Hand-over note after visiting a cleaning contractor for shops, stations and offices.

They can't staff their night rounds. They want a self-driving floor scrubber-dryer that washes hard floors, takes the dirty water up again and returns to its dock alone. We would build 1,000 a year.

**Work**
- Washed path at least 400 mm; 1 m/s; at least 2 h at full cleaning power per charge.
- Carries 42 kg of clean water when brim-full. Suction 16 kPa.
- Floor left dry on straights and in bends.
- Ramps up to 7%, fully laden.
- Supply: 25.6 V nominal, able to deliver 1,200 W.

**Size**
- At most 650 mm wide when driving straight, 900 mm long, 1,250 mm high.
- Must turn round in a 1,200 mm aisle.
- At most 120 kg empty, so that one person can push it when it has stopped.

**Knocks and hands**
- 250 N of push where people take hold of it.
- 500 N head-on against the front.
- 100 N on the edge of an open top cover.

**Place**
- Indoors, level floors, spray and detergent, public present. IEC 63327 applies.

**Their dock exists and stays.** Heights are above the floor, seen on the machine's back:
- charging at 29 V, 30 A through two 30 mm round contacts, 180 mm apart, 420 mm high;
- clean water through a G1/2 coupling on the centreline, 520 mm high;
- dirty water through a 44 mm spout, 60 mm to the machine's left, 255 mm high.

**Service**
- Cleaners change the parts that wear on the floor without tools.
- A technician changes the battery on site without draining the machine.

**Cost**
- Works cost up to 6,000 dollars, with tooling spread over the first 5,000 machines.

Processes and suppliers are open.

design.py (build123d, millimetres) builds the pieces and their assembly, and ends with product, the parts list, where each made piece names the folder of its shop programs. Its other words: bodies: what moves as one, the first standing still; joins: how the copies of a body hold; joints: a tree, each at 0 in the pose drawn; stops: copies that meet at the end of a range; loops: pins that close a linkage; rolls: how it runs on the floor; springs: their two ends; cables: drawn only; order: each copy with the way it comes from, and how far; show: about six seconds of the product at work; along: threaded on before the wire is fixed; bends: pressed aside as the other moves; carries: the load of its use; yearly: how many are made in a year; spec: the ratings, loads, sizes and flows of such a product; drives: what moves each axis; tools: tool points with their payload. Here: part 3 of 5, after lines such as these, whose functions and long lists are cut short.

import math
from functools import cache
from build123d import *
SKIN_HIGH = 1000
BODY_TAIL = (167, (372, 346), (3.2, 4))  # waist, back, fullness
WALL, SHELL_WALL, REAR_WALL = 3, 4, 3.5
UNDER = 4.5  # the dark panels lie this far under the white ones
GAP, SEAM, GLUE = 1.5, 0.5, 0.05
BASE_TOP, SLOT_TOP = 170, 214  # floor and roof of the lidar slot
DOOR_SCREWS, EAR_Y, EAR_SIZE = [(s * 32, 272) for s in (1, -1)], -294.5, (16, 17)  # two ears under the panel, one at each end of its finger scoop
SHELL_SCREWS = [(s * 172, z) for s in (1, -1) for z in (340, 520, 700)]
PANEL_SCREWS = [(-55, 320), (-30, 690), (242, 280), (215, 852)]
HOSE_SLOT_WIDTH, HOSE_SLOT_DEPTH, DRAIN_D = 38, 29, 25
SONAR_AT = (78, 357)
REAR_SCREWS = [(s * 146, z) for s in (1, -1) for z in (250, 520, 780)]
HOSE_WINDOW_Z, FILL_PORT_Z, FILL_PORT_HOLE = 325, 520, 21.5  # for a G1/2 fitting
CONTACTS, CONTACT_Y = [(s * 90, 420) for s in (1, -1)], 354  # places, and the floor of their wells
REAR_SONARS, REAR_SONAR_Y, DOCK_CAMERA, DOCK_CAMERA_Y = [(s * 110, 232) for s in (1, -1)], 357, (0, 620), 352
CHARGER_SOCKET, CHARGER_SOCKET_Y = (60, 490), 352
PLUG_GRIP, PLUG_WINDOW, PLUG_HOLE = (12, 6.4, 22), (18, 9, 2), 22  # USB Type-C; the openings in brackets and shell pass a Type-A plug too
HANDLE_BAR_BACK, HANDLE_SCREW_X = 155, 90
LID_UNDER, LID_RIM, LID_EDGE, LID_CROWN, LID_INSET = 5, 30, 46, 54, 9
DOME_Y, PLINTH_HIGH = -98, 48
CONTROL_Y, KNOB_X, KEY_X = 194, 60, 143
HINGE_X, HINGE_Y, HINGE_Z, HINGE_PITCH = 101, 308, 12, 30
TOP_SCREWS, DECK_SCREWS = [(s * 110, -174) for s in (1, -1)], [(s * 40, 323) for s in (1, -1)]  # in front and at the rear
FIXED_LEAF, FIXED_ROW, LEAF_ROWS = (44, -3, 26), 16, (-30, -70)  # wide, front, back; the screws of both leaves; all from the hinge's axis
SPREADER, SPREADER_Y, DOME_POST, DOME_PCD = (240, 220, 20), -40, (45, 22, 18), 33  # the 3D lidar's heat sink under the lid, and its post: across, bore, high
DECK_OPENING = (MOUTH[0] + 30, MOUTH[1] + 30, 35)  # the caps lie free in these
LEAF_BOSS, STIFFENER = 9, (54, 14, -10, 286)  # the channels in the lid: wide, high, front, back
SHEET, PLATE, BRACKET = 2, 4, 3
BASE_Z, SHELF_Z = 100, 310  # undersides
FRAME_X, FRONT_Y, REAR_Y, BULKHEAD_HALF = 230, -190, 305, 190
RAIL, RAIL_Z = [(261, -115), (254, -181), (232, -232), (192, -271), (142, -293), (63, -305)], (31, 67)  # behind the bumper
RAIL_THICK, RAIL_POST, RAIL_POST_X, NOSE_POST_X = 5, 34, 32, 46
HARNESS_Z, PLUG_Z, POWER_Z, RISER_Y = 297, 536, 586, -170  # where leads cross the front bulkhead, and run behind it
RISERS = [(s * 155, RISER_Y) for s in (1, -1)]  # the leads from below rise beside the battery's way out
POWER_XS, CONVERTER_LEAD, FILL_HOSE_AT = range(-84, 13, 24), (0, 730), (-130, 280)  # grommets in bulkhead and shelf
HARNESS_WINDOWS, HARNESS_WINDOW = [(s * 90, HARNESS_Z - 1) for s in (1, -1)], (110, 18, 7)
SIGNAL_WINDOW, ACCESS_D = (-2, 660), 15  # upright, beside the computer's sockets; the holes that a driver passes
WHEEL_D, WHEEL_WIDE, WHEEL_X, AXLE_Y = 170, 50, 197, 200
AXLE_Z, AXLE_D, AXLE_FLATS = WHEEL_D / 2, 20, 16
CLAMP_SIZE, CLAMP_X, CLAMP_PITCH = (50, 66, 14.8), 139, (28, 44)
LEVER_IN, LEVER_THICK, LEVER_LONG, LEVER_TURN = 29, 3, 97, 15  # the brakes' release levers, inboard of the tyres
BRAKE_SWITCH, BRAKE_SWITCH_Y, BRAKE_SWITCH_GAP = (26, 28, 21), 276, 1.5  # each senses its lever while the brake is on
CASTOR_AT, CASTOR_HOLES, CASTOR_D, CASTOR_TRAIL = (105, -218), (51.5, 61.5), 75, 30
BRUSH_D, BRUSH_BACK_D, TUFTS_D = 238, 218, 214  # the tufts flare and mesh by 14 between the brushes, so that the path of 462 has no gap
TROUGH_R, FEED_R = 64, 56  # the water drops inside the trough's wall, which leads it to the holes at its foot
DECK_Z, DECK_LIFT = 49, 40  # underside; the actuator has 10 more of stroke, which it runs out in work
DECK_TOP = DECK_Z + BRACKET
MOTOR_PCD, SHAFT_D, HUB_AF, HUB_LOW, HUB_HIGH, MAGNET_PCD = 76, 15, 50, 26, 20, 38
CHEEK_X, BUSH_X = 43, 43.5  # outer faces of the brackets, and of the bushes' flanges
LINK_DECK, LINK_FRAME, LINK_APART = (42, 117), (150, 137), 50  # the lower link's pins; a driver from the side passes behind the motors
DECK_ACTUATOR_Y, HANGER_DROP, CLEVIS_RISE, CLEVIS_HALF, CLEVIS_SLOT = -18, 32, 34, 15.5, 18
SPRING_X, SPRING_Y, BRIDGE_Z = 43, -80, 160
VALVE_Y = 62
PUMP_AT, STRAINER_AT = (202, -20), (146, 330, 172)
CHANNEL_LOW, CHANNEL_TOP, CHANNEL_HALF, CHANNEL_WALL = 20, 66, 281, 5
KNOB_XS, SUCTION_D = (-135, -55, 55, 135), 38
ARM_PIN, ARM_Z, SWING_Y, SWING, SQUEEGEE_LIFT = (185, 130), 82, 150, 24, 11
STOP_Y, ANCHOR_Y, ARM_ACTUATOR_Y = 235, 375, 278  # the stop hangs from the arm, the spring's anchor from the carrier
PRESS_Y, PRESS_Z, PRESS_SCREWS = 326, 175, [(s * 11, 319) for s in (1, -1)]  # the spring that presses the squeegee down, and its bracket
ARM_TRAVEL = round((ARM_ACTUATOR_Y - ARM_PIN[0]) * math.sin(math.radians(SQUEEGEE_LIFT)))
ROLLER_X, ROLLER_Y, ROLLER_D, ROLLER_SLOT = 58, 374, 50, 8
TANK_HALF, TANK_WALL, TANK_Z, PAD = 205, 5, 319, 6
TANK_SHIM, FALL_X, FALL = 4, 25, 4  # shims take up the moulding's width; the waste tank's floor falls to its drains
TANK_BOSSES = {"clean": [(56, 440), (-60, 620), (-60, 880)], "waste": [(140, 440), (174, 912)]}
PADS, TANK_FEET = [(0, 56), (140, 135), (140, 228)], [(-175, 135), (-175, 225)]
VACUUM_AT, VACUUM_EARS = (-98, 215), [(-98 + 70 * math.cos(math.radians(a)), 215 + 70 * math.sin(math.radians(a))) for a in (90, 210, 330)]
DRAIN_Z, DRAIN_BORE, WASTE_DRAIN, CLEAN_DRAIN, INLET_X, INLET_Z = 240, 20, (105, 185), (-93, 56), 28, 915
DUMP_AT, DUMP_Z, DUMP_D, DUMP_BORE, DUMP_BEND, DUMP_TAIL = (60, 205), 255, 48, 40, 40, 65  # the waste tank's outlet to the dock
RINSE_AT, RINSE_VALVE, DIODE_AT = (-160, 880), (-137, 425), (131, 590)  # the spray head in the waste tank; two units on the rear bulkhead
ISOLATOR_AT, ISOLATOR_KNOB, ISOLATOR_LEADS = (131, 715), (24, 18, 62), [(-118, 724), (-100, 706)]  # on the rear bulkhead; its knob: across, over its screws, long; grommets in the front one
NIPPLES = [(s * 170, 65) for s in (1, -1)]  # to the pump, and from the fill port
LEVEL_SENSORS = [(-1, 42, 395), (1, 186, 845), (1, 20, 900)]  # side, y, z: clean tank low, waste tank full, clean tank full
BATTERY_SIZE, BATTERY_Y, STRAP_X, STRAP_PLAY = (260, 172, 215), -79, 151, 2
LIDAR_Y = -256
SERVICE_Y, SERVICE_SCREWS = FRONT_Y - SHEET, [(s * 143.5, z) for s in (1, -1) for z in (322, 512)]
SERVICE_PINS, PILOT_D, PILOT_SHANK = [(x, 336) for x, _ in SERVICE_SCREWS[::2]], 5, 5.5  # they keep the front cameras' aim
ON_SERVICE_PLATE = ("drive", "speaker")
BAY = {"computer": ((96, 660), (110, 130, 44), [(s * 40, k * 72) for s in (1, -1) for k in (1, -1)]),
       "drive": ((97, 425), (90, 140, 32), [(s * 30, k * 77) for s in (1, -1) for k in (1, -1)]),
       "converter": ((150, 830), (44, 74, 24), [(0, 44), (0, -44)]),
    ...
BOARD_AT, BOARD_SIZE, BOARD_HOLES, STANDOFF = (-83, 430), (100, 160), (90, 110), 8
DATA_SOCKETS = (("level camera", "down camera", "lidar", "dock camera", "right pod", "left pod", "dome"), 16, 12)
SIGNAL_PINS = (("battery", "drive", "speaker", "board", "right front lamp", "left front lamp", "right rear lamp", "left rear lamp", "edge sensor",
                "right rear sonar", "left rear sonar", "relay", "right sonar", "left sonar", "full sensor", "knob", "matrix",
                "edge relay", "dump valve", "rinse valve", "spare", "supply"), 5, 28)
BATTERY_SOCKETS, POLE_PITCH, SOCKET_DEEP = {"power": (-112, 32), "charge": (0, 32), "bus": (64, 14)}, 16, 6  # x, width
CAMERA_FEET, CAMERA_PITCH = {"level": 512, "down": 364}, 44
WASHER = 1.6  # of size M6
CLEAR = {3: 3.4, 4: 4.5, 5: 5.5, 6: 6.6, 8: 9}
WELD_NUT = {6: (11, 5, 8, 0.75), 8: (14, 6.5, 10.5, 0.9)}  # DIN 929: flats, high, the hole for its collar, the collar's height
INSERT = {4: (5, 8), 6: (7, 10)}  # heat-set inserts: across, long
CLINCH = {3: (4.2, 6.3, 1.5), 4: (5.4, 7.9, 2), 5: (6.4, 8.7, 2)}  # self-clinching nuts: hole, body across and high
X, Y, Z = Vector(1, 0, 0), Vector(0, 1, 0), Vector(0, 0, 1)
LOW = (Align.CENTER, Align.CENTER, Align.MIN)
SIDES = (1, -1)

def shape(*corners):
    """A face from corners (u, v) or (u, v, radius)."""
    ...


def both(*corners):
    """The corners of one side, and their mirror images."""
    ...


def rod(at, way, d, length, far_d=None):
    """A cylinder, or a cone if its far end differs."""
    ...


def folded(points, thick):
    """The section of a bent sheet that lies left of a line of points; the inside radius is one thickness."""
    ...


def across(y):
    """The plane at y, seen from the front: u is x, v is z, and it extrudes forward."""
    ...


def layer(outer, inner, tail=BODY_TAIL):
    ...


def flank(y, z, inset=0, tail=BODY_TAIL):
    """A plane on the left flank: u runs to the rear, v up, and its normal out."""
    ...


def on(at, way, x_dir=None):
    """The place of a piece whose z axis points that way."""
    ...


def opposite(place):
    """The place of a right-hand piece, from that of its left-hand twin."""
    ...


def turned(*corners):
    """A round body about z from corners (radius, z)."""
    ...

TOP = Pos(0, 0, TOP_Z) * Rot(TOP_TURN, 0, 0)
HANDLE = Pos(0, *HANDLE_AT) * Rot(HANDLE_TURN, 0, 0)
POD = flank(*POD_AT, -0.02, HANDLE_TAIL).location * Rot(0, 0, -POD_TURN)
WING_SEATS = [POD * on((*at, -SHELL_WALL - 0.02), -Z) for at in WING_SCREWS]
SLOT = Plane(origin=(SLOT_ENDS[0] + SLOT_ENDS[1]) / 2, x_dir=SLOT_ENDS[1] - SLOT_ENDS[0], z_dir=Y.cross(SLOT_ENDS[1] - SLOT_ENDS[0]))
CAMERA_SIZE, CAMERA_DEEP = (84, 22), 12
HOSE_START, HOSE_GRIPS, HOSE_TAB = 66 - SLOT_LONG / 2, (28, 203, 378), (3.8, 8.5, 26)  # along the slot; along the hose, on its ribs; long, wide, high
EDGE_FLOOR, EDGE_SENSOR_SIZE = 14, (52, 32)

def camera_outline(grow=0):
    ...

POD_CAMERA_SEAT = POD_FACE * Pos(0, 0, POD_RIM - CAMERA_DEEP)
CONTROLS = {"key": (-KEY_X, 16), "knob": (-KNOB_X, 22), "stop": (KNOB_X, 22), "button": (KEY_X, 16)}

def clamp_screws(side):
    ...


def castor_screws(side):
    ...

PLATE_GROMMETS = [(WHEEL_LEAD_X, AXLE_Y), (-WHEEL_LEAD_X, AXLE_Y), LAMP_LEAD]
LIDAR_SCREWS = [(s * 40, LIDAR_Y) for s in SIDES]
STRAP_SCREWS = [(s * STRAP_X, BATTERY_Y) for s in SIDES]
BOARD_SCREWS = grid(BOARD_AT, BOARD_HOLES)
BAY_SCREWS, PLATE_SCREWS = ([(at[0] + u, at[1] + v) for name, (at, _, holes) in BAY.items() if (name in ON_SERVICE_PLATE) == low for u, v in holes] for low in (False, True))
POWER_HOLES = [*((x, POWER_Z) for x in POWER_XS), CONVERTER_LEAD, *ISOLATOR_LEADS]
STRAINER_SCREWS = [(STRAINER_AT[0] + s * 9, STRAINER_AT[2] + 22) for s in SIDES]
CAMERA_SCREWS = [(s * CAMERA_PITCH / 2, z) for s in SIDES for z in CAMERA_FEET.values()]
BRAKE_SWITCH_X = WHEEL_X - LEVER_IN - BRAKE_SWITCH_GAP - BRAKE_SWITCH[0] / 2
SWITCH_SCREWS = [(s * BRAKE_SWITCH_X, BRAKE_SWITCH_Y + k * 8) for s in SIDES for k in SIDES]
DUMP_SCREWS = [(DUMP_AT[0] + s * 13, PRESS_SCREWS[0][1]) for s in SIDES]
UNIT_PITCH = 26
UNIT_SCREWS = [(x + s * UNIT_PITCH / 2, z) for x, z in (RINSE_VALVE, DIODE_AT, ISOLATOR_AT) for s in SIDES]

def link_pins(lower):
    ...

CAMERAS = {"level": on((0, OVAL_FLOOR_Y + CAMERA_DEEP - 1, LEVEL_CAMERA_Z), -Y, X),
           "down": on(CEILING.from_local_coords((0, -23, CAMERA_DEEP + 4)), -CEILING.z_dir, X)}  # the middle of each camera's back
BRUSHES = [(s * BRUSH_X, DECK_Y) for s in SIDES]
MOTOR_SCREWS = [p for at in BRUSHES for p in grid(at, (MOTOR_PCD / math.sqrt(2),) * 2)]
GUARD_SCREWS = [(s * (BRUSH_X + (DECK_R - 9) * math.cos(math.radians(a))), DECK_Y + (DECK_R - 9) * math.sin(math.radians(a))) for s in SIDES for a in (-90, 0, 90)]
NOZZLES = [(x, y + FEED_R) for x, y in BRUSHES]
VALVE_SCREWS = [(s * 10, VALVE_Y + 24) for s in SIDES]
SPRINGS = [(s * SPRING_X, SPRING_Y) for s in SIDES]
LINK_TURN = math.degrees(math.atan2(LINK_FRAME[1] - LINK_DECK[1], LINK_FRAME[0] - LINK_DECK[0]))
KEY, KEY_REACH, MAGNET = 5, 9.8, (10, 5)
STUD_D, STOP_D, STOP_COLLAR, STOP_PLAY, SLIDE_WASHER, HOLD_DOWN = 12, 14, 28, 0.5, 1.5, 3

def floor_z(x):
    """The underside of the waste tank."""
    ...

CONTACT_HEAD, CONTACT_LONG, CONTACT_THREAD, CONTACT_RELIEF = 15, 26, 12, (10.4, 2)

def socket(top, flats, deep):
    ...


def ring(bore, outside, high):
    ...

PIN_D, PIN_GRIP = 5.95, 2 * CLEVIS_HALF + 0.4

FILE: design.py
ROLLER_SEAT, COTTER_D = 20, 2  # the step for the outer washer on a support wheel's axle; the cotter's wire
COTTER_AT = ROLLER_SEAT + WASHER + COTTER_D / 2


@cache
def make_roller_axle():
    """It stays in the carrier's slot; the wheel slides off it once cotter and washer are off."""
    axle = turned((0, -14), (3, -14), (3, 0), (3.98, 0), (3.98, ROLLER_SEAT), (3, ROLLER_SEAT), (3, 27), (0, 27))
    return axle - socket(27, 3, 2.5) - rod((-5, 0, COTTER_AT), X, COTTER_D + 0.2, 10)


@cache
def make_roller_cotter():
    """It is pulled out by its loop; its sprung arm is drawn straight, beside the axle."""
    return on((2, -0.9, 12), Y) * ring(6, 10, 1.8) + rod((0, 0, -7), Z, COTTER_D, 16) + rod((4.1, 0, -4), Z, COTTER_D, 13)


@cache
def insert(d):
    outside, long = INSERT[d]
    return turned((d / 2, 0), (outside / 2, 0), (outside / 2, -long), (d / 2, -long))


@cache
def make_link_bush():
    return turned((4.02, 0), (7.5, 0), (7.5, 1), (5.01, 1), (5.01, 4), (4.02, 4))


@cache
def make_hub_stator():
    """The fixed part of a hub motor; z is its axle, toward the outside."""
    inboard, half = WHEEL_X - CLAMP_X + CLAMP_SIZE[0] / 2 + 6, WHEEL_WIDE / 2
    shoulder = WHEEL_X - CLAMP_X - CLAMP_SIZE[0] / 2
    with BuildPart() as stator:
        add(turned((4.5, -inboard), (AXLE_D / 2 - 1, -inboard), (AXLE_D / 2, 1 - inboard), (AXLE_D / 2, -shoulder), (12.5, -shoulder), (12.5, -15), (56, -15), (56, 15), (12.5, 15), (12.5, half - 4), (0, half - 4), (0, -half), (4.5, -half)))
        with Locations(*[(s * (AXLE_FLATS / 2 + 5), 0, -shoulder) for s in SIDES]):
            Box(10, 30, inboard, align=(Align.CENTER, Align.CENTER, Align.MAX), mode=Mode.SUBTRACT)
        add([rod((0, 0, -LEVER_IN - 0.05), -Z, 29, 2), *(rod((s * 12.5, 0, -LEVER_IN - 0.05), Z, 4, LEVER_THICK) for s in SIDES)])  # collar and stops of the lever
    return stator.part

@cache
def make_brake_lever():
    """Turned to its other stop, its cam lifts the hub motor's spring brake and stays in a detent; it is reached through the rear arch."""
    with BuildPart() as lever:
        with BuildSketch():
            Circle(18)
            SlotCenterPoint((LEVER_LONG / 2, 0), (LEVER_LONG, 0), 14)
            Circle(12.55, mode=Mode.SUBTRACT)
            for a in (90, 270):
                SlotArc(Edge.make_circle(12.5, Plane.XY, a, a + LEVER_TURN), 4.06, mode=Mode.SUBTRACT)
        extrude(amount=LEVER_THICK)
        add(rod((LEVER_LONG, 0, LEVER_THICK), Z, 12, 22, 14))
    return lever.part


@cache
def make_brake_switch():
    """It hangs under the base plate; its sensing face is toward +x."""
    wide, long, high = BRAKE_SWITCH
    with BuildPart() as switch:
        Box(wide - 1, long, high, align=(Align.CENTER, Align.CENTER, Align.MAX))
        fillet(switch.edges().filter_by(Axis.Z), 2)
        add(rod((0, 0, AXLE_Z - BASE_Z + 1), X, 12, wide / 2))
        add([rod((0, y - BRAKE_SWITCH_Y, 0), -Z, CLEAR[4], high) for _, y in SWITCH_SCREWS[:2]], mode=Mode.SUBTRACT)
    return switch.part


@cache
def make_hub_rotor():
    half, r = WHEEL_WIDE / 2, WHEEL_D / 2 - 16
    with BuildPart() as rotor:
        add(turned((12.55, -half), (24, -half), (30, 3 - half), (r, 3 - half), (r, half - 3), (30, half - 3), (24, half), (0, half), (0, half - 3.9), (12.55, half - 3.9), (12.55, 15.5), (56.5, 15.5), (56.5, -15.5), (12.55, -15.5)))
        with Locations((0, 0, half - 3)):
            with PolarLocations(r - 6, 8):
                Cylinder(3.5, 4)
    return rotor.part


@cache
def make_tyre():
    half, r = WHEEL_WIDE / 2, WHEEL_D / 2
    grooves = [c for z in (-9, 9) for c in ((r, z - 2), (r - 3, z - 1.5), (r - 3, z + 1.5), (r, z + 2))]
    return turned((r - 16, -half), (r, -half, 8), *grooves, (r, half, 8), (r - 16, half))


@cache
def make_castor_plate():
    with BuildPart() as plate:
        with BuildSketch():
            RectangleRounded(67, 77, 6)
            with GridLocations(*CASTOR_HOLES, 2, 2):
                Circle(4.1, mode=Mode.SUBTRACT)
        extrude(amount=-2.5)
        add(turned((0, -2.5), (18, -2.5), (23, -6.5), (5, -6.5), (5, -14.2), (7.4, -14.2), (5, -16.6), (0, -16.6)))
    return plate.part


@cache
def make_castor_fork():
    axle_z = CASTOR_D / 2 - BASE_Z
    with BuildPart() as fork:
        with BuildSketch(across(60)):
            add(folded(both((18.5, -90), (18.5, -11.5)), 2.5))
        extrude(amount=100)
        with BuildSketch(Plane.YZ):
            add(shape((-25, -11.5), (-25, -20), (CASTOR_TRAIL - 2, axle_z - 14, 8), (CASTOR_TRAIL + 14, axle_z - 6, 8), (25, -11.5)))
        extrude(amount=30, both=True, mode=Mode.INTERSECT)
        add(rod((0, 0, -11.5), Z, 50, 4.9, 46))
        add(rod((0, 0, 0), -Z, 10.1, 15), mode=Mode.SUBTRACT)
        add(rod((-24, CASTOR_TRAIL, axle_z), X, 8, 48))
        add([on((s * 18.5, CASTOR_TRAIL, axle_z), X * s) * socket(5, 13, 5) for s in SIDES])
    return fork.part


def small_wheel(d, wide, hub):
    r, half = d / 2, wide / 2
    return turned((4.05, -hub / 2), (9, -hub / 2), (9, -0.4 * half), (0.7 * r, -0.4 * half), (0.72 * r, -half), (r, -half, 3), (r, half, 3), (0.72 * r, half), (0.7 * r, 0.4 * half), (9, 0.4 * half), (9, hub / 2), (4.05, hub / 2))


@cache
def make_castor_wheel():
    return small_wheel(CASTOR_D, 25, 31.6)


@cache
def make_support_wheel():
    return small_wheel(ROLLER_D, 16, 19.6)


BRUSH_MOTOR_HIGH = 170


@cache
def make_brush_motor():
    """Gearbox and can; the face that it stands on is z = 0."""
    with BuildPart() as motor:
        add(turned((11.05, -3), (20, -3), (20, 0), (45, 0), (45, 46), (41, 50), (40, 50), (40, 145), (41, 145), (41, BRUSH_MOTOR_HIGH, 6), (0, BRUSH_MOTOR_HIGH), (0, 30), (11.05, 30)))
        add(rod((0, -38, BRUSH_MOTOR_HIGH - 15), -Y, 14, 12))
        with GridLocations(MOTOR_PCD / math.sqrt(2), MOTOR_PCD / math.sqrt(2), 2, 2):
            Cylinder(3, 14, align=LOW, mode=Mode.SUBTRACT)
    return motor.part


SHAFT_END = HUB_LOW + 0.5 - DECK_TOP


@cache
def make_brush_shaft():
    step = HUB_LOW + HUB_HIGH - DECK_TOP
    with BuildPart() as shaft:
        add(turned((3, SHAFT_END), (SHAFT_D / 2 - 0.5, SHAFT_END), (SHAFT_D / 2 - 0.01, SHAFT_END + 0.5), (SHAFT_D / 2 - 0.01, step), (11, step), (11, 20), (14, 20), (14, 26), (11, 26), (11, 29.9), (0, 29.9), (0, SHAFT_END + 16), (3, SHAFT_END + 16)) & rod((0, 0, -50), Z, 22, 100))
        with Locations((7, 0, SHAFT_END + 10)):  # its key
            Box(5, KEY - 0.04, 15)
    return shaft.part


@cache
def make_brush_back():
    r = BRUSH_BACK_D / 2
    with BuildPart() as back:
        add(turned((12, HUB_LOW - 4), (r, HUB_LOW - 4), (r, 34), (r - 4, 38), (TROUGH_R - 3, 40), (TROUGH_R, 37), (TROUGH_R, 28), (48, 28), (40, 41), (12, 41)))
        add(socket(42, HUB_AF + 0.6, 42 - HUB_LOW), mode=Mode.SUBTRACT)
        with PolarLocations(TROUGH_R - 4, 8):  # water runs through to the floor, inside the ring of tufts
            Cylinder(5, 30, align=LOW, mode=Mode.SUBTRACT)
    return back.part


@cache
def make_bristles():
    with BuildPart() as bristles:
        add(turned((66, 0), (BRUSH_D / 2, 0), (TUFTS_D / 2, HUB_LOW - 4), (68, HUB_LOW - 4)))
        with PolarLocations(95, 24):
            Box(70, 4, 36, mode=Mode.SUBTRACT)
    return bristles.part


ACTUATOR_TOPS = [(0, y, SHELF_Z - HANGER_DROP) for y in (DECK_ACTUATOR_Y, ARM_ACTUATOR_Y)]
ACTUATOR_FEET = [(0, DECK_ACTUATOR_Y, DECK_TOP + CLEVIS_RISE), (0, ARM_ACTUATOR_Y, ARM_Z + BRACKET + CLEVIS_RISE)]
DECK_SHUT, ARM_SHUT = (top[2] - foot[2] - lift for top, foot, lift in zip(ACTUATOR_TOPS, ACTUATOR_FEET, (DECK_LIFT, ARM_TRAVEL)))  # pin to pin; the end switches stop the lift
EYE_WIDE = 24.4


def actuator_case(shut):
    """The rear pin lies along x at the origin; the rod points down, and the motor lies in front."""
    end = shut - 17
    with BuildPart() as case:
        with BuildSketch(Plane.XY.offset(-14)):
            with Locations((0, -19)):
                SlotCenterToCenter(38, 44, rotation=90)
        extrude(amount=-30)
        fillet(case.edges().group_by(Axis.Z)[0] + case.edges().group_by(Axis.Z)[-1], 2.5)
        with Locations((0, 0, -8)):
            Box(20, 20, 16)
        add([rod((-10, 0, 0), X, 20, 20), rod((-EYE_WIDE / 2, 0, 0), X, 10, EYE_WIDE), rod((0, 0, -44), -Z, 33, end - 44), rod((0, 0, 14 - end), -Z, 36, 14), rod((0, -38, -44), -Z, 34, 50), rod((0, -38, -15), Z, 10, 10)])
        add([rod((-15, 0, 0), X, 6.1, 30), rod((0, 0, -40), -Z, 20.2, 200)], mode=Mode.SUBTRACT)
    return case.part


def actuator_rod(shut):
    with BuildPart() as ram:
        add(turned((0, -10), (8, -10), (10, -8), (10, shut - 41), (0, shut - 41)))
        add(rod((-EYE_WIDE / 2, 0, 0), X, 10, EYE_WIDE))
        add(rod((-15, 0, 0), X, 6.1, 30), mode=Mode.SUBTRACT)
    return ram.part


def spring_post(groove_z, thread):
    """M8, with a groove for a spring's hook."""
    r, top = STUD_D / 2, groove_z + 7
    groove = [(r, groove_z - 2.2), (r - 1.5, groove_z - 1.2), (r - 1.5, groove_z + 1.2), (r, groove_z + 2.2)]
    return turned((0, -thread), (4, -thread), (4, 0), (r, 0), *groove, (r, top - 1), (r - 1, top), (0, top)) - socket(top, 5, 4)


KNOB_THREAD = 16


@cache
def make_star_knob():
    with BuildPart() as knob:
        add(turned((0, -KNOB_THREAD), (3, -KNOB_THREAD), (3, 0), (7, 0), (7, 10), (15, 13), (15, 22, 3), (0, 22)))
        with PolarLocations(18, 5):
            Cylinder(6.5, 60, mode=Mode.SUBTRACT)
    return knob.part


def hose(outside, bore, length, pitch=8):
    """A length of ribbed hose along z."""
    count = round(length / pitch)
    ribs = [(outside / 2 - 2 * (k % 2), k * length / count / 2) for k in range(2 * count + 1)]
    return turned((bore / 2, 0), *ribs, (bore / 2, length))


DRAIN_HOSE_LONG, SUCTION_HOSE_LONG = 385, 90


@cache
def make_drain_hose():
    """The length that is parked in the slot. Its end lies under a full tank's level, so it is a twist valve, opened over the drain; drawn shut as one piece"""
    top, r = DRAIN_HOSE_LONG, DRAIN_BORE / 2
    with BuildPart() as drain:
        add(hose(DRAIN_D, DRAIN_BORE, top, 7))
        add(turned((r, top), (13, top), (13, top + 26), (11, top + 26), (11, top + 29), (14, top + 29), (14, top + 54), (11, top + 56), (11, top + 62), (9, top + 62), (9, top + 50), (0, top + 50), (0, top + 30), (r, top + 30)))
    return drain.part


DRAIN_TAIL, CUFF_ON, CUFF_LONG = 44, 22, 30


@cache
def make_drain_cuff():
    """The inner end of a drain hose: it is stretched over the elbow's tail of 25, under a clip."""
    r = 0.96 * DRAIN_D / 2
    return turned((r, 0), (15, 0), (15, 5), (16, 5), (16, 14), (15, 14), (15, CUFF_ON + 3), (DRAIN_D / 2, CUFF_LONG), (DRAIN_BORE / 2, CUFF_LONG), (DRAIN_BORE / 2, CUFF_ON), (r, CUFF_ON))


def make_suction_cuff():
    r = 0.96 * SUCTION_D / 2  # it is stretched over the stub
    return turned((r, 0), (22.5, 0), (22.5, 32), (r - 1.5, 32), (r - 1.5, 29), (r, 29)) + Pos(0, 0, 32) * hose(44, 34, SUCTION_HOSE_LONG, 6)


def elbow(d, tail, bore, spigot, drop, reach, flange):
    """A welded-on tank fitting: its spigot points up into the tank, its tail toward +x."""
    with BuildPart() as fitting:
        add([rod((0, 0, spigot), -Z, d - 0.1, spigot + drop), rod((0, 0, 0), -Z, flange, 3), rod((0, 0, -drop), X, tail, reach)])
        with Locations((0, 0, -drop)):
            Sphere(d / 2 + 1)
        add([rod((0, 0, spigot + 1), -Z, bore + 0.5, spigot + drop + 4), rod((0, 0, -drop), X, bore, reach + 1)], mode=Mode.SUBTRACT)
    return fitting.part


@cache
def make_drain_elbow():
    return elbow(25, DRAIN_D, DRAIN_BORE, TANK_WALL, TANK_Z - DRAIN_Z, DRAIN_TAIL, 38)


def make_inlet_elbow():
    """Its spigot has a groove for the basket's bead."""
    return elbow(40, SUCTION_D, 32, TANK_WALL + 18, 24, 50, 54) - Pos(0, 0, TANK_WALL + 5) * ring(38.8, 42, 3)


def make_dump_elbow():
    """A swept outlet, welded under the waste tank; its tail points to the rear."""
    straight = TANK_Z - DUMP_Z - DUMP_BEND
    with BuildPart() as outlet:
        for d, mode in ((DUMP_D - 0.1, Mode.ADD), (DUMP_BORE, Mode.SUBTRACT)):
            with BuildSketch(Plane.XY.offset(-straight)):
                Circle(d / 2)
            revolve(axis=Axis((0, DUMP_BEND, -straight), X), revolution_arc=90, mode=mode)
            add([rod((0, 0, TANK_WALL), -Z, d, TANK_WALL + straight), rod((0, DUMP_BEND, DUMP_Z - TANK_Z), Y, d, DUMP_TAIL - DUMP_BEND)], mode=mode)
        add(Pos(0, 0, -3) * ring(DUMP_BORE + 2, DUMP_D + 10, 3))
    return outlet.part


DUMP_END, SPOUT_LONG, DUMP_MOTOR = DUMP_AT[1] + DUMP_TAIL, 115, (36, 70, 48)


def make_dump_valve():
    """It empties the waste tank into the dock. The origin is the floor of its socket, and its spout points to the rear; the ball is drawn shut, as one piece with it"""
    r, bore, ear_y = DUMP_D / 2, DUMP_BORE / 2, REAR_Y - DUMP_END
    with BuildPart() as valve:
        add(on((0, 0, 0), Y) * turned((r, -18), (r + 5, -18), (r + 5, 0), (r + 6, 2), (r + 6, 58), (r - 2, 64), (r - 2, SPOUT_LONG), (bore - 1, SPOUT_LONG), (bore - 1, 48), (0, 52), (0, 8), (bore, 12), (bore, 0), (r, 0)))
        add(Solid.make_box(*DUMP_MOTOR, Plane(origin=(r + 2, -8, -12))))
        with BuildSketch(across(ear_y)):
            add(shape(*both((22, bore), (22, DUMP_SCREWS[0][1] - DUMP_Z + 7, 4))))
            with Locations(*[(x - DUMP_AT[0], z - DUMP_Z) for x, z in DUMP_SCREWS]):
                Circle(CLEAR[5] / 2, mode=Mode.SUBTRACT)
        extrude(amount=-BRACKET)
    return valve.part


def make_rinse_nozzle():
    """Welded into the waste tank over the high end of its floor; its slit head sprays all round."""
    with BuildPart() as nozzle:
        add([elbow(12, 8, 5, 30, 14, 24, 22), rod((0, 0, 30), Z, 11.9, 2)])
        with Locations((0, 0, 22)):
            with PolarLocations(5, 4):
                Box(8, 1, 12, mode=Mode.SUBTRACT)
    return nozzle.part


def bulkhead_unit(wide, high, deep):
    """A case that is screwed on from behind the sheet; its back is z = 0."""
    with BuildPart() as unit:
        Box(wide, high, deep, align=LOW)
        fillet(unit.edges().filter_by(Axis.Z), 3)
        add([rod((s * UNIT_PITCH / 2, 0, 0), Z, 4, 8) for s in SIDES], mode=Mode.SUBTRACT)
    return unit.part


RINSE_SIZE, RINSE_TAIL, RINSE_X, DIODE_SIZE, ISOLATOR_SIZE = (44, 40, 34), 14, -152, (50, 60, 24), (50, 68, 36)


def make_isolator():
    """Its knob reaches through bulkhead and rear cover, so that the battery is cut off without a tool; drawn switched on, as one piece"""
    d, rise, long = ISOLATOR_KNOB
    with BuildPart() as isolator:
        add([bulkhead_unit(*ISOLATOR_SIZE), rod((0, rise, 0), -Z, d, long)])
        with Locations(*[(s * (d / 2 + 4), rise, -long) for s in SIDES]):
            Box(d, d, 13, align=LOW, mode=Mode.SUBTRACT)
    return isolator.part


def make_rinse_valve():
    """The dock's water comes in at the top, and leaves below for the clean tank or, while the coil is on, at the top for the spray head."""
    wide, high, deep = RINSE_SIZE
    with BuildPart() as valve:
        add([bulkhead_unit(*RINSE_SIZE), rod((wide / 2, 0, deep / 2), X, 26, 22)])
        add([rod((x - RINSE_VALVE[0], s * high / 2, REAR_Y - SHEET - FILL_HOSE_AT[1]), Y * s, 8, RINSE_TAIL) for x, s in ((FILL_HOSE_AT[0], 1), (FILL_HOSE_AT[0], -1), (RINSE_X, 1))])
    return valve.part


@cache
def make_tank_nipple():
    return turned((3, TANK_WALL), (5.95, TANK_WALL), (5.95, 0), (11, 0), (11, -3), (4.5, -3), (4.5, -25), (3, -25))


def make_debris_basket():
    """Its collar slides on the inlet's spigot; z points into the tank. The jet strikes its wall under a lid, and leaves on the side away from the float."""
    with BuildPart() as basket:
        add(on((0, 0, 40), X, Y) * turned((0, -31), (31, -31), (31, -25), (30, -25), (30, 145), (0, 145)))
        add(rod((0, 0, 0), Z, 44, 30))
        add(on((0, 0, 40), X, Y) * turned((0, -29), (28.5, -29), (28.5, 143), (0, 143)), mode=Mode.SUBTRACT)
        add(turned((0, 0), (20.05, 0), (20.05, 1), (19.5, 3), (19.5, 3.95), (20.05, 3.95), (20.05, 32), (0, 32)), mode=Mode.SUBTRACT)
        with Locations(*[(x, 30, 40) for x in range(24, 140, 8)]):
            Box(3, 40, 70, mode=Mode.SUBTRACT)
    return basket.part


STANDPIPE_LONG, VACUUM_TOP = 600, SHELF_Z - 15
FLOAT_AHEAD, FLOAT_D, FLOAT_SEAT, CAGE_LONG = 49, 36, 28, 80
FLOAT_DROP = CAGE_LONG - 2 - FLOAT_D / 2  # of the ball's middle under the seat, at rest
FLOAT_RISE = round(FLOAT_DROP - math.sqrt(FLOAT_D**2 - FLOAT_SEAT**2) / 2, 1)
EXHAUST_AT, EXHAUST_D, SILENCER = (26, 80, -22), 32, (35, 44, 143)  # the end of the motor's horn; the silencer: behind it, across, long


def make_standpipe():
    low = VACUUM_TOP - 10 - TANK_Z
    return turned((17, low), (19.95, low), (19.95, STANDPIPE_LONG - 1), (19, STANDPIPE_LONG), (17, STANDPIPE_LONG))


def make_float_cage():
    """It is pushed onto the standpipe. The air rises through a cage in a filter sock and through a seat that faces down, 74 over the full level, and turns down in the hood; the sock is left out"""
    with BuildPart() as cage:
        with BuildSketch():
            SlotCenterPoint((0, -FLOAT_AHEAD / 2), (0, 0), 46)
        extrude(amount=28)
        with BuildSketch(Plane.XY.offset(2)):
            SlotCenterPoint((0, -FLOAT_AHEAD / 2), (0, 0), 42)
        extrude(amount=24, mode=Mode.SUBTRACT)
        add([rod((0, 0, 0), -Z, 45, 14), rod((0, -FLOAT_AHEAD, 0), -Z, FLOAT_D + 5, CAGE_LONG)])
        add([rod((0, 0, 0), -Z, 39.86, 14), rod((0, 0, 0), Z, 34, 2), rod((0, -FLOAT_AHEAD, 0), -Z, FLOAT_D + 0.6, CAGE_LONG - 2), rod((0, -FLOAT_AHEAD, 0), Z, FLOAT_SEAT, 2)], mode=Mode.SUBTRACT)
        with Locations((0, -FLOAT_AHEAD, -CAGE_LONG / 2 - 2)):
            with PolarLocations(FLOAT_D / 2, 4, 45):
                Box(10, 18, CAGE_LONG - 12, mode=Mode.SUBTRACT)
    return cage.part


def make_float_ball():
    with BuildPart() as ball:
        Sphere(FLOAT_D / 2)
    return ball.part


def make_vacuum_motor():
    with BuildPart() as motor:
        add(turned((23, 0), (60, 0, 4), (60, -40, 4), (35, -40), (35, -88, 4), (0, -88), (0, -25), (23, -25)))
        for x, y in VACUUM_EARS:
            with BuildSketch():
                SlotCenterPoint((0.9 * (x - VACUUM_AT[0]), 0.9 * (y - VACUUM_AT[1])), (x - VACUUM_AT[0], y - VACUUM_AT[1]), 16)
                with Locations((x - VACUUM_AT[0], y - VACUUM_AT[1])):
                    Circle(CLEAR[5] / 2, mode=Mode.SUBTRACT)
            extrude(amount=-4)
        add(rod(EXHAUST_AT, -Y, EXHAUST_D, 50))  # the working air leaves by this horn, apart from the motor's cooling air
        add(rod(EXHAUST_AT, -Y, EXHAUST_D - 3, 35), mode=Mode.SUBTRACT)
    return motor.part


def make_silencer():
    """A rubber elbow and a foam-lined tube, which blows down through the rear arch; the origin is the end of the horn."""
    behind, d, long = SILENCER
    with BuildPart() as silencer:
        add([rod((0, -14, 0), Y, EXHAUST_D + 6, behind + 14), rod((0, behind, 21), -Z, d, long + 21)])
        add([rod((0, -14, 0), Y, 0.96 * EXHAUST_D, 14), rod((0, 0, 0), Y, EXHAUST_D - 3, behind), rod((0, behind, 18), -Z, EXHAUST_D, long + 18)], mode=Mode.SUBTRACT)
    return silencer.part


@cache
def make_rubber_mount():
    return turned((2.5, -15), (7.5, -15), (7.5, 0), (2.5, 0), (2.5, -6), (0, -6), (0, -8), (2.5, -8))


BOSS_LONG = FRAME_X - SHEET - TANK_SHIM - TANK_HALF


@cache
def make_tank_boss():
    return turned((0, 0), (14, 0), (14, 3), (9, 5), (9, BOSS_LONG), (3, BOSS_LONG), (3, BOSS_LONG - 14), (0, BOSS_LONG - 14))


@cache
def make_tank_shim():
    """A pack of slotted leaves, picked to fill the gap and dropped over the screw."""
    with BuildPart() as shim:
        with BuildSketch():
            Circle(9)
            SlotCenterPoint((5, 0), (0, 0), CLEAR[6], mode=Mode.SUBTRACT)
        extrude(amount=TANK_SHIM)
    return shim.part


def make_spill_collar():
    """A hollow sponge profile between the top cover and the clean tank: what is spilt at the mouth runs into the tank."""
    wide, high, corner = DECK_OPENING
    with BuildPart() as collar:
        with BuildSketch():
            RectangleRounded(wide + 24, high + 24, corner + 12)
            RectangleRounded(*DECK_OPENING, mode=Mode.SUBTRACT)
        extrude(amount=-20)
    return collar.part


def make_pump():
    """A diaphragm pump; its inlet is the rear one of the two tails on top."""
    with BuildPart() as pump:
        with BuildSketch():
            RectangleRounded(40, 140, 6)
            with Locations((0, 62), (0, -62)):
                Circle(CLEAR[4] / 2, mode=Mode.SUBTRACT)
        extrude(amount=3)
        with Locations((0, 28, 3)):
            Box(42, 44, 44, align=LOW)
        add([rod((0, 6, 22), -Y, 40, 58), rod((0, 38, 47), Z, 9, 14), rod((0, 14, 47), Z, 9, 14)])
    return pump.part


def make_strainer():
    """The origin is the middle of its head. Its bowl is unscrewed through the rear arch, which shuts its inlet."""
    x, y, z = STRAINER_AT
    with BuildPart() as strainer:
        Box(36, 32, 24)
        fillet(strainer.edges().filter_by(Axis.Z), 3)
        with BuildSketch(Plane.YZ):
            add(shape((REAR_Y - y, 4), (-15, 4), (-15, 12), (REAR_Y - y + 3, 12), (REAR_Y - y + 3, 30), (REAR_Y - y, 30)))
        extrude(amount=15, both=True)
        add(turned((0, -54), (14, -54, 5), (14, -22), (16, -22), (16, -13), (12, -13), (12, -12), (0, -12)))
        add([rod((-18, s * 8, 0), -X, 8, 14) for s in SIDES])
        add([rod((u - x, REAR_Y - y, v - z), Y, CLEAR[4], 3) for u, v in STRAINER_SCREWS], mode=Mode.SUBTRACT)
    return strainer.part


def make_water_valve():
    with BuildPart() as valve:
        Box(50, 28, 20, align=LOW)
        with Locations((0, 22, 0)):
            Box(32, 18, 3, align=LOW)
        add([rod((-9, 0, 20), Z, 26, 22), rod((-36, 0, 11), X, 8, 72), rod((17, -6, 20), Z, 8, 14)])
        add([rod((x, y - VALVE_Y, -1), Z, CLEAR[4], 5) for x, y in VALVE_SCREWS], mode=Mode.SUBTRACT)
    return valve.part


@cache
def make_nozzle():
    with BuildPart() as nozzle:
        add([rod((0, 0, -8), Z, 8, 8), socket(16, 12, 16), rod((0, 0, 11), -X, 8, 18)])
        add([rod((0, 0, -9), Z, 4, 22), rod((0, 0, 11), -X, 3.5, 19)], mode=Mode.SUBTRACT)
    return nozzle.part


BATTERY_FRONT = BATTERY_Y - BATTERY_SIZE[1] / 2


def make_battery():
    """Its grip and its sealed sockets face the hatch; they lie over the service plate's edge."""
    wide, long, high = BATTERY_SIZE
    plug_z = PLUG_Z - SHELF_Z - BRACKET
    with BuildPart() as battery:
        Box(*BATTERY_SIZE, align=LOW)
        fillet(battery.edges().filter_by(Axis.Z), 8)
        chamfer(battery.edges().group_by(Axis.Z)[-1], 3)
        with BuildSketch(across(-long / 2)):
            with Locations((0, plug_z - 3)):
                RectangleRounded(wide - 2, 24, 3)
        extrude(amount=-30)
        with BuildSketch(across(-long / 2)):
            for x, size in BATTERY_SOCKETS.values():
                with Locations((x, plug_z)):
                    RectangleRounded(size, 13, 3)
        extrude(amount=-SOCKET_DEEP, mode=Mode.SUBTRACT)
        add([Solid.make_box(120, y, z, Plane(origin=(-60, v - long / 2, 150))) for v, y, z in ((0, 25, 25), (8, 17, 42))], mode=Mode.SUBTRACT)
    return battery.part


def socket_places(row):
    """Height on the computer's side, by name."""
    names, pitch, _ = row
    return {name: pitch * (k - (len(names) - 1) / 2) for k, name in enumerate(names)}


def bay_unit(name, fins=0, studs=()):
    """A cased unit with its fixing ears."""
    _, (wide, high, deep), holes = BAY[name]
    with BuildPart() as unit:
        Box(wide, high, deep, align=LOW)
        fillet(unit.edges().filter_by(Axis.Z), 4)
        with BuildSketch():
            with Locations(*holes):
                RectangleRounded(14, 20, 3) if abs(holes[0][1]) else RectangleRounded(20, 14, 3)
                Circle(CLEAR[4] / 2, mode=Mode.SUBTRACT)
        extrude(amount=3)
        if fins:
            with Locations((0, 0, deep)):
                with GridLocations(wide / (fins + 1), 0, fins, 1):
                    Box(4, high, 12, mode=Mode.SUBTRACT)
        for u, v, d, long in studs:
            add(rod((u, v, deep), Z, d, long))
    return unit.part


def make_computer():
    """Its sockets are on the side that faces the middle of the bay."""
    pins = len(SIGNAL_PINS[0]) * SIGNAL_PINS[1]
    with BuildPart() as computer:
        add(bay_unit("computer", fins=9))
        with BuildSketch(Plane.YZ.offset(-BAY["computer"][1][0] / 2)):
            with Locations(*[(v, DATA_SOCKETS[2]) for v in socket_places(DATA_SOCKETS).values()]):
                Rectangle(13, 12)
            with Locations(*[(s * pins / 4, SIGNAL_PINS[2]) for s in SIDES]):
                Rectangle(pins / 2 - 2, 10)
        extrude(amount=SOCKET_DEEP, mode=Mode.SUBTRACT)
    return computer.part


@cache
def make_terminal_boot():
    """It is pushed over a stud of 10 and its lug; the lead leaves along +y."""
    with BuildPart() as boot:
        with BuildSketch():
            SlotCenterPoint((0, 5), (0, 0), 18)
        extrude(amount=14)
        fillet(boot.edges().group_by(Axis.Z)[-1], 2.5)
        add([rod((0, 0, 0), Z, 9.8, 11), Solid.make_box(12, 20, 8.5, Plane(origin=(-6, 0, 0)))], mode=Mode.SUBTRACT)
    return boot.part


@cache
def make_standoff():
    with BuildPart() as standoff:
        add([socket(STANDOFF, 5.5, STANDOFF), rod((0, 0, 0), -Z, 3, 5)])
        add(rod((0, 0, STANDOFF), -Z, 3, 6), mode=Mode.SUBTRACT)
    return standoff.part


USB_C = (8.3, 2.5, 6.5)  # the shell of a USB Type-C plug


@cache
def make_depth_camera():
    """Its back is z = 0."""
    with BuildPart() as camera:
        extrude(camera_outline(), amount=CAMERA_DEEP)
        chamfer(camera.edges().group_by(Axis.Z)[-1], 1.2)
        for x, d in ((-22, 7), (2, 9), (20, 9)):
            add(rod((x, 0, CAMERA_DEEP), -Z, d, 1.5, d - 2), mode=Mode.SUBTRACT)
        add([rod((s * CAMERA_PITCH / 2, 0, 0), Z, 3, 6) for s in SIDES], mode=Mode.SUBTRACT)
        with BuildSketch():
            SlotOverall(*USB_C[:2])
        extrude(amount=USB_C[2], mode=Mode.SUBTRACT)
    return camera.part


@cache
def make_camera_plug():
    with BuildPart() as plug:
        with BuildSketch():
            SlotOverall(*USB_C[:2])
        extrude(amount=USB_C[2])
        with BuildSketch():
            RectangleRounded(*PLUG_GRIP[:2], 2.5)
        extrude(amount=-PLUG_GRIP[2])
    return plug.part


def make_lidar_body():
    with BuildPart() as body:
        Box(60, 60, 44, align=LOW)
        fillet(body.edges().filter_by(Axis.Z), 10)
        with BuildSketch():
            SlotOverall(94, 14)
            with Locations((40, 0), (-40, 0)):
                Circle(CLEAR[4] / 2, mode=Mode.SUBTRACT)
        extrude(amount=3)
        add(rod((0, 0, 0), -Z, 58, 14))
    return body.part


def make_lidar_window():
    return turned((0, -14), (28.5, -14), (27, -43, 3), (0, -43))


def make_dome_body():
    with BuildPart() as body:
        add(turned((0, -30), (24, -30), (29.5, -24), (29.5, -5), (28.4, 0), (21, 0), (21, 8), (0, 8)))
        add([rod((0, s * DOME_PCD / 2, -30), Z, 4, 12) for s in SIDES], mode=Mode.SUBTRACT)
    return body.part


def make_dome():
    return turned((0, 8), (20.5, 8), (20.5, 31, 20), (0, 31))


def make_edge_sensor():
    with BuildPart() as sensor:
        with BuildSketch():
            RectangleRounded(*EDGE_SENSOR_SIZE, 4)
        extrude(amount=EDGE_FLOOR - 2)
        with BuildSketch(Plane.XY.offset(EDGE_FLOOR - 2)):
            RectangleRounded(EDGE_SENSOR_SIZE[0] - 7, EDGE_SENSOR_SIZE[1] - 7, 2)
        extrude(amount=-0.8, mode=Mode.SUBTRACT)
    return sensor.part


def make_light_matrix():
    with BuildPart() as matrix:
        add(layer(UNDER + WALL + GLUE, UNDER + WALL + 3))
        with BuildSketch(across(FRONT_Y - 5)):
            with Locations((0, 912)):
                Rectangle(320, 80)
        extrude(amount=120, mode=Mode.INTERSECT)
    return matrix.part


def panel_unit(d, deep, *head):
    """A unit for a panel's hole: its head stands on z = 0."""
    return turned((0, -deep), (d / 2 - 1, -deep), (d / 2, 1 - deep), (d / 2, 0), *head)


def make_stop_button():
    return panel_unit(22, 40, (15, 0), (15, 4), (10, 6), (10, 10), (17, 12), (17, 21, 4), (0, 22))


def make_mode_knob():
    with BuildPart() as knob:
        add(panel_unit(22, 30, (19, 0), (19, 19), (18, 20), (0, 20)))
        with Locations((0, 0, 11)):
            with PolarLocations(19.6, 24):
                Cylinder(1.2, 16, mode=Mode.SUBTRACT)
    return knob.part


def make_key_switch():
    return panel_unit(16, 30, (10, 0), (10, 2), (8, 4), (0, 4)) - Solid.make_box(8, 2, 4, Plane(origin=(-4, -1, 1)))


def make_key():
    with BuildPart() as key:
        with Locations((0, 0, 1)):
            Box(7.9, 1.9, 9, align=LOW)
        with BuildSketch(Plane.XZ):
            add(shape(*both((5, 9, 1), (8, 14, 3), (8, 27, 3))))
        extrude(amount=2.5, both=True)
    return key.part


def make_start_button():
    return panel_unit(16, 28, (10, 0), (10, 2), (7, 2.5), (7, 1.5), (6.5, 1.5), (6.5, 3.5), (0, 3.5))


@cache
def make_sonar():
    return panel_unit(22, 18, (17, 0), (12, 4), (10, 4), (10, 3), (0, 3))


def make_charger_socket():
    """For a hand-held charger; drawn with its screw cap on, as one piece"""
    return panel_unit(22, 18, (15, 0), (15, 2), (12, 2), (12, 3), (13.5, 3), (13.5, 11, 2), (0, 11))


def make_dock_camera():
    return panel_unit(22, 18, (15, 0), (15, 2), (8, 2), (6, 4), (0, 5))


@cache
def make_level_sensor():
    return panel_unit(16, 22, (10, 0), (10, 4), (0, 4))


G_HALF = (20.955, 1.814)  # thread G1/2 to ISO 228: diameter, pitch


def make_fill_port():
    return panel_unit(G_HALF[0], 22, (16, 0), (16, 4), (10.5, 4), (10.5, 16), (0, 16)) - rod((0, 0, -23), Z, 10, 40)


@cache
def make_corner_lamp():
    """Its flange is glued to the inside of a cover, and its tip stands in the lens's hollow."""
    seat = -WALL - 0.35
    return turned((0, -10), (6, -10), (6, seat), (3.97, seat), (3.97, 1), (0, 2))


HINGE_R, LEAF, LUG = 5, 3, 6


@cache
def make_fixed_leaf():
    wide, front, back = FIXED_LEAF
    with BuildPart() as leaf:
        with BuildSketch(Plane.XY.offset(-HINGE_Z - WALL)):
            add(shape(*both((wide / 2, front, 1), (wide / 2, back, 1))))
            with Locations(*[(s * HINGE_PITCH / 2, FIXED_ROW) for s in SIDES]):
                Circle(CLEAR[5] / 2, mode=Mode.SUBTRACT)
        extrude(amount=WALL + 2.5)
        with Locations((0, 1, -HINGE_Z)):
            Box(20, 8, HINGE_Z, align=LOW)
        add([rod((-10, 0, 0), X, 2 * HINGE_R, 20), rod((-wide / 2, 0, 0), X, 5, wide)])
    return leaf.part


LID_OPEN = 80


@cache
def make_moving_leaf():
    top = LID_UNDER - HINGE_Z
    lug = math.radians(LID_OPEN) - math.asin((HINGE_Z - 2.5 - LUG / 2) / 9.5)  # it meets the fixed leaf when the lid is open
    with BuildPart() as leaf:
        with BuildSketch(Plane.XY.offset(top - LEAF)):
            add(shape(*both((22, LEAF_ROWS[-1] - 8, 4), (22, -7))))
        extrude(amount=LEAF)
        with Locations(*[(s * HINGE_PITCH / 2, row, top) for s in SIDES for row in LEAF_ROWS]):  # tapped bosses reach through the liner
            Cylinder(LEAF_BOSS / 2, WALL, align=LOW)
            Cylinder(5 / 2, 20, mode=Mode.SUBTRACT)
        for x in (-22, 10.1):
            with BuildSketch(Plane.YZ.offset(x)):
                Circle(HINGE_R)
                add(shape((-9, top - LEAF), (-6, top - LEAF), (0, -3), (-4, 0), (-9, top)))
                SlotCenterPoint((4.75 * math.cos(lug), 4.75 * math.sin(lug)), (9.5 * math.cos(lug), 9.5 * math.sin(lug)), LUG)
                Circle(2.53, mode=Mode.SUBTRACT)
            extrude(amount=11.9)
    return leaf.part


# ---------------------------------------------------------------- where the copies sit

HERE = Location()
TOP_UP = Plane(TOP).z_dir


def up(places, z):
    return [Pos(x, y, z) for x, y in places]


def down(places, z):
    return [on((x, y, z), -Z, X) for x, y in places]


def facing(places, y, way):
    return [on((x, y, z), way, X) for x, z in places]


def sideways(places, x, way=1):
    """On both sides at (y, z), pointing out; with way = -1, pointing in."""
    return [on((s * x, y, z), X * s * way, Y) for s in SIDES for y, z in places]


def on_top(places, height):
    return [TOP * Pos(x, y, height) for x, y in places]


def under(places):
    """Under the front bulkhead's top flange, pointing down."""
    return [place * Rot(180, 0, 0) for place in on_top(places, -WALL - SHEET)]


def pair(place):
    return [place, opposite(place)]


def bay(name):
    return facing([BAY[name][0]], SERVICE_Y if name in ON_SERVICE_PLATE else FRONT_Y, -Y)[0]


def at_tank_bosses(x):
    return sideways(TANK_BOSSES["clean"], x) + sideways(TANK_BOSSES["waste"], x)


def rail_post(a, b, share):
    """Square to the inside of the rail, between two of its corners."""
    along = (Vector(b) - Vector(a)).normalized()
    inward = Z.cross(along)
    return on(Vector(a) + (Vector(b) - Vector(a)) * share + inward * (RAIL_THICK + RAIL_POST / 2) - along * (PLATE / 2) + Z * RAIL_Z[0], along, inward)


PIVOTS = [*link_pins(LINK_FRAME), *link_pins(LINK_DECK), ARM_PIN]
ACTUATOR_PINS = ACTUATOR_TOPS + ACTUATOR_FEET
WHEELS = [on((s * WHEEL_X, AXLE_Y, AXLE_Z), X * s, Z) for s in SIDES]
CASTORS = [Pos(s * CASTOR_AT[0], CASTOR_AT[1], BASE_Z) for s in SIDES]

CASTOR_AXLES = [(s * CASTOR_AT[0], CASTOR_AT[1] + CASTOR_TRAIL, CASTOR_D / 2) for s in SIDES]
ROLLER_AXLES = [(s * (ROLLER_X + WASHER + 10), ROLLER_Y, ROLLER_D / 2) for s in SIDES]
HUBS = [on((*at, HUB_LOW + HUB_HIGH), -Z, X) for at in BRUSHES]
SONAR_PLACE = flank(*SONAR_AT, UNDER - 0.02).location
FILL_PORT = on((0, BODY_TAIL[1][0] + (BODY_TAIL[1][1] - BODY_TAIL[1][0]) * FILL_PORT_Z / SKIN_HIGH, FILL_PORT_Z), (0, 1, (BODY_TAIL[1][0] - BODY_TAIL[1][1]) / SKIN_HIGH), X)
DOME = TOP * Pos(0, DOME_Y, LID_CROWN - WALL + DOME_POST[2] + 30)
SPREADER_Z = LID_CROWN - WALL - SHEET
LIDAR = Pos(0, LIDAR_Y, SLOT_TOP + SHEET)
POD_CAMERA = POD * POD_CAMERA_SEAT
DEPTH_CAMERAS = [*CAMERAS.values(), *pair(POD_CAMERA)]
REAR_EYES = facing(REAR_SONARS, REAR_SONAR_Y, Y) + facing([DOCK_CAMERA], DOCK_CAMERA_Y, Y) + facing([CHARGER_SOCKET], CHARGER_SOCKET_Y, Y)
CONTACT_END = CONTACT_Y + CONTACT_HEAD - CONTACT_LONG
DRAIN_ELBOWS = [Pos(*CLEAN_DRAIN, TANK_Z) * Rot(0, 0, 90), Pos(*WASTE_DRAIN, TANK_Z)]
FLOAT_HEAD = Pos(*VACUUM_AT, TANK_Z + STANDPIPE_LONG)
FLOAT = FLOAT_HEAD * Pos(0, -FLOAT_AHEAD, -FLOAT_DROP)
VACUUM = Pos(*VACUUM_AT, VACUUM_TOP)
DRAIN_HOSE = on(SLOT.from_local_coords((HOSE_START, 0, DRAIN_D / 2 + 1.5 - HOSE_SLOT_DEPTH)), SLOT.x_dir)
HINGES = on_top([(s * HINGE_X, HINGE_Y) for s in SIDES], HINGE_Z)
CONTROL = {name: TOP * Pos(x, CONTROL_Y, LID_CROWN) for name, (x, _) in CONTROLS.items()}
LEVELS = [on((s * FRAME_X, y, z), X * s, Y) for s, y, z in LEVEL_SENSORS]
UNDER_PANEL = Pos(0, 0, -WALL - 4)
RAIL_HALF = RAIL[-1][0]
PANEL_NUTS = sideways(PANEL_SCREWS, FRAME_X - SHEET, -1)
STUDS = {"fuse": ((24, -26), (-24, 180)), "contactor": ((12, 0), (-12, 180))}  # height on the unit, and the way that the lead leaves
CLINCH_NUTS = {  # sheet, thread, places
    "Side frame-1": {4: PANEL_NUTS[:len(PANEL_SCREWS)]},
    "Side frame-2": {4: PANEL_NUTS[len(PANEL_SCREWS):]},
    "Lidar shelf-1": {4: down(LIDAR_SCREWS, SLOT_TOP)},
    "Front bulkhead-1": {4: facing(BAY_SCREWS + SERVICE_SCREWS, FRONT_Y + SHEET, Y), 5: facing(SHELL_SCREWS, FRONT_Y + SHEET, Y) + under(TOP_SCREWS)},
    "Rear bulkhead-1": {4: facing(STRAINER_SCREWS, REAR_Y - SHEET, -Y), 5: facing(REAR_SCREWS + PRESS_SCREWS + DUMP_SCREWS, REAR_Y - SHEET, -Y)},
    "Shelf-1": {5: down(STRAP_SCREWS, SHELF_Z)},
    "Handle bar-1": {5: [HANDLE * on((s * HANDLE_SCREW_X, HANDLE_BAR_BACK - BRACKET, 0), -Y) for s in SIDES]},
    "Service plate-1": {3: facing(BOARD_SCREWS, FRONT_Y, Y), 4: facing(PLATE_SCREWS + CAMERA_SCREWS, FRONT_Y, Y)},
}
BUFFER_LONG = BATTERY_FRONT - FRONT_Y + 1  # squeezed by 1
TANK_FOOT_HIGH = round(floor_z(TANK_FEET[0][0]) - SHELF_Z - BRACKET)

PLACES = {
    "Hub stator": WHEELS,
    "Hub rotor": WHEELS,
    "Tyre": WHEELS,
    "Brake lever": [on((s * (WHEEL_X - LEVER_IN), AXLE_Y, AXLE_Z), X * s, Y) for s in SIDES],
    "Brake switch": [Pos(s * BRAKE_SWITCH_X, BRAKE_SWITCH_Y, BASE_Z) * Rot(0, 0, 90 - 90 * s) for s in SIDES],
    "Switch screw": down(SWITCH_SCREWS, BASE_Z - BRAKE_SWITCH[2]),
    "Hinge rib": [on((s * HINGE_X - PLATE / 2, 0, 0), X, Y) for s in SIDES],
    "Wing post": [pair(seat)[k] for k in (0, 1) for seat in WING_SEATS],
    "Terminal boot": [bay(name) * Pos(0, v, BAY[name][1][2]) * Rot(0, 0, turn) for name, studs in STUDS.items() for v, turn in studs],
    "Dump screw": facing(DUMP_SCREWS, REAR_Y + BRACKET, Y),
    "Unit screw": facing(UNIT_SCREWS, REAR_Y, Y),
    "Door insert": facing(DOOR_SCREWS, EAR_Y, -Y),
    "Door screw": facing(DOOR_SCREWS, EAR_Y - WALL, -Y),
    "Castor plate": CASTORS,
    "Castor fork": CASTORS,
    "Castor wheel": [on(at, X) for at in CASTOR_AXLES],
    "Brush motor": up(BRUSHES, DECK_TOP),
    "Brush shaft": up(BRUSHES, DECK_TOP),
    "Brush hub": HUBS,
    "Brush back": up(BRUSHES, 0),
    "Bristles": up(BRUSHES, 0),
    "Deck spring": up(SPRINGS, DECK_TOP),
    "Support wheel": [on(at, X) for at in ROLLER_AXLES],
    "Tank nipple": up(NIPPLES, TANK_Z),
    "Level sensor": LEVELS,
    "Fixed leaf": HINGES,
    "Moving leaf": HINGES,
    "Sonar": pair(SONAR_PLACE) + REAR_EYES[:2],
    "Drain hose": pair(DRAIN_HOSE),
    "Side frame": [on((x, 0, 0), X, Y) for x in (FRAME_X - SHEET, -FRAME_X)],
    "Axle post": [on((s * 144, 137, BASE_Z + PLATE), -Y, X) for s in SIDES],
    "Hanger": down([p[:2] for p in ACTUATOR_TOPS], SHELF_Z),
    "Nose post": [on((s * NOSE_POST_X - PLATE / 2, FRONT_Y + 14, BASE_Z + PLATE), X, Y) for s in SIDES],
    "Rail post": [*(rail_post((-RAIL_HALF, RAIL[-1][1]), RAIL[-1], (1 + s * RAIL_POST_X / RAIL_HALF) / 2) for s in SIDES),
                  rail_post(RAIL[1], RAIL[0], 0.7), rail_post(*[(-x, y) for x, y in RAIL[:2]], 0.3)],
    **{f"Clinch nut M{d}": [place for nuts in CLINCH_NUTS.values() for place in nuts.get(d, [])] for d in CLINCH},
    "Plate grommet": up(PLATE_GROMMETS, BASE_Z + PLATE),
    "Hose grommet": up([FILL_HOSE_AT, *RISERS], SHELF_Z + BRACKET),
    "Edge trim": [*facing(HARNESS_WINDOWS, FRONT_Y, -Y), facing([SIGNAL_WINDOW], FRONT_Y, -Y)[0] * Rot(0, 0, 90)],
    "Pilot pin": facing(SERVICE_PINS, FRONT_Y, -Y),
    "Service screw": facing(SERVICE_SCREWS, SERVICE_Y, -Y),
    "Battery buffer": facing([(s * 100, 430) for s in SIDES], FRONT_Y, Y),
    "Lid stiffener": on_top([(s * HINGE_X, 0) for s in SIDES], LID_UNDER + WALL),
    "Cable grommet": facing(POWER_HOLES, FRONT_Y, -Y),
    "Axle clamp": up([(s * CLAMP_X, AXLE_Y) for s in SIDES], 2 * AXLE_Z - BASE_Z) + down([(s * CLAMP_X, AXLE_Y) for s in SIDES], BASE_Z),
    "Clamp screw": down(clamp_screws(1) + clamp_screws(-1), 2 * AXLE_Z - BASE_Z),
    "Clamp nut": up(clamp_screws(1) + clamp_screws(-1), BASE_Z + PLATE),
    "Castor screw": down(castor_screws(1) + castor_screws(-1), BASE_Z - 2.5),
    "Castor nut": up(castor_screws(1) + castor_screws(-1), BASE_Z + PLATE),
    "Deck link": [Pos(0, *at) * Rot(LINK_TURN, 0, 0) for at in link_pins(LINK_DECK)],
    "Link bush": sideways(PIVOTS, BUSH_X),
    "Link screw": sideways(PIVOTS, CHEEK_X - BRACKET + WELD_NUT[6][3]),
    "Link nut": sideways(PIVOTS, CHEEK_X - BRACKET, -1),
    "Clevis": [Pos(x, y, z - CLEVIS_RISE) for x, y, z in ACTUATOR_FEET],
    "Clevis pin": [on((CLEVIS_HALF + 0.2, y, z), -X, Z) for _, y, z in ACTUATOR_PINS],
    "E-clip": [on((CLEVIS_HALF + 0.15 - PIN_GRIP, y, z), -X, Y) for _, y, z in ACTUATOR_PINS],
    "Motor screw": down(MOTOR_SCREWS, DECK_Z),
    "Hub magnet": [hub * Rot(0, 0, a) * Pos(MAGNET_PCD / 2, 0, HUB_HIGH - MAGNET[1]) for hub in HUBS for a in (0, 120, 240)],
    "Hub washer": down(BRUSHES, HUB_LOW),
    "Hub screw": down(BRUSHES, HUB_LOW - WASHER),
    "Guard washer": up(GUARD_SCREWS, DECK_TOP + 3),
    "Guard screw": up(GUARD_SCREWS, DECK_TOP + 3 + 0.8),
    "Valve screw": up(VALVE_SCREWS, DECK_TOP + 3),
    "Deck nut": down(GUARD_SCREWS + VALVE_SCREWS, DECK_Z),
    "Spring seat": up(SPRINGS, DECK_TOP) + down(SPRINGS, BRIDGE_Z) + up([(0, PRESS_Y)], ARM_Z + BRACKET) + down([(0, PRESS_Y)], PRESS_Z),
    "Seat screw": down(SPRINGS, DECK_Z) + up(SPRINGS, BRIDGE_Z + BRACKET) + down([(0, PRESS_Y)], ARM_Z) + up([(0, PRESS_Y)], PRESS_Z + BRACKET),
    "Press screw": facing(PRESS_SCREWS, REAR_Y + BRACKET, Y),
    "Nozzle": [Pos(*at, DECK_TOP) * Rot(0, 0, 90 - 90 * s) for at, s in zip(NOZZLES, SIDES)],
    "Nozzle nut": down(NOZZLES, DECK_Z),
    "Roller washer": sideways([(ROLLER_Y, ROLLER_D / 2)], ROLLER_X) + sideways([(ROLLER_Y, ROLLER_D / 2)], ROLLER_X + WASHER + ROLLER_SEAT),
    "Roller axle": sideways([(ROLLER_Y, ROLLER_D / 2)], ROLLER_X + WASHER),
    "Roller cotter": [on((s * (ROLLER_X + WASHER + COTTER_AT), ROLLER_Y, ROLLER_D / 2), Y, Z) for s in SIDES],
    "Squeegee nut": sideways([(ROLLER_Y, ROLLER_D / 2)], ROLLER_X - PLATE, -1),
    "Stud nut": up([(0, STOP_Y)], ARM_Z + BRACKET) + up([(0, ANCHOR_Y)], CHANNEL_TOP + PLATE),
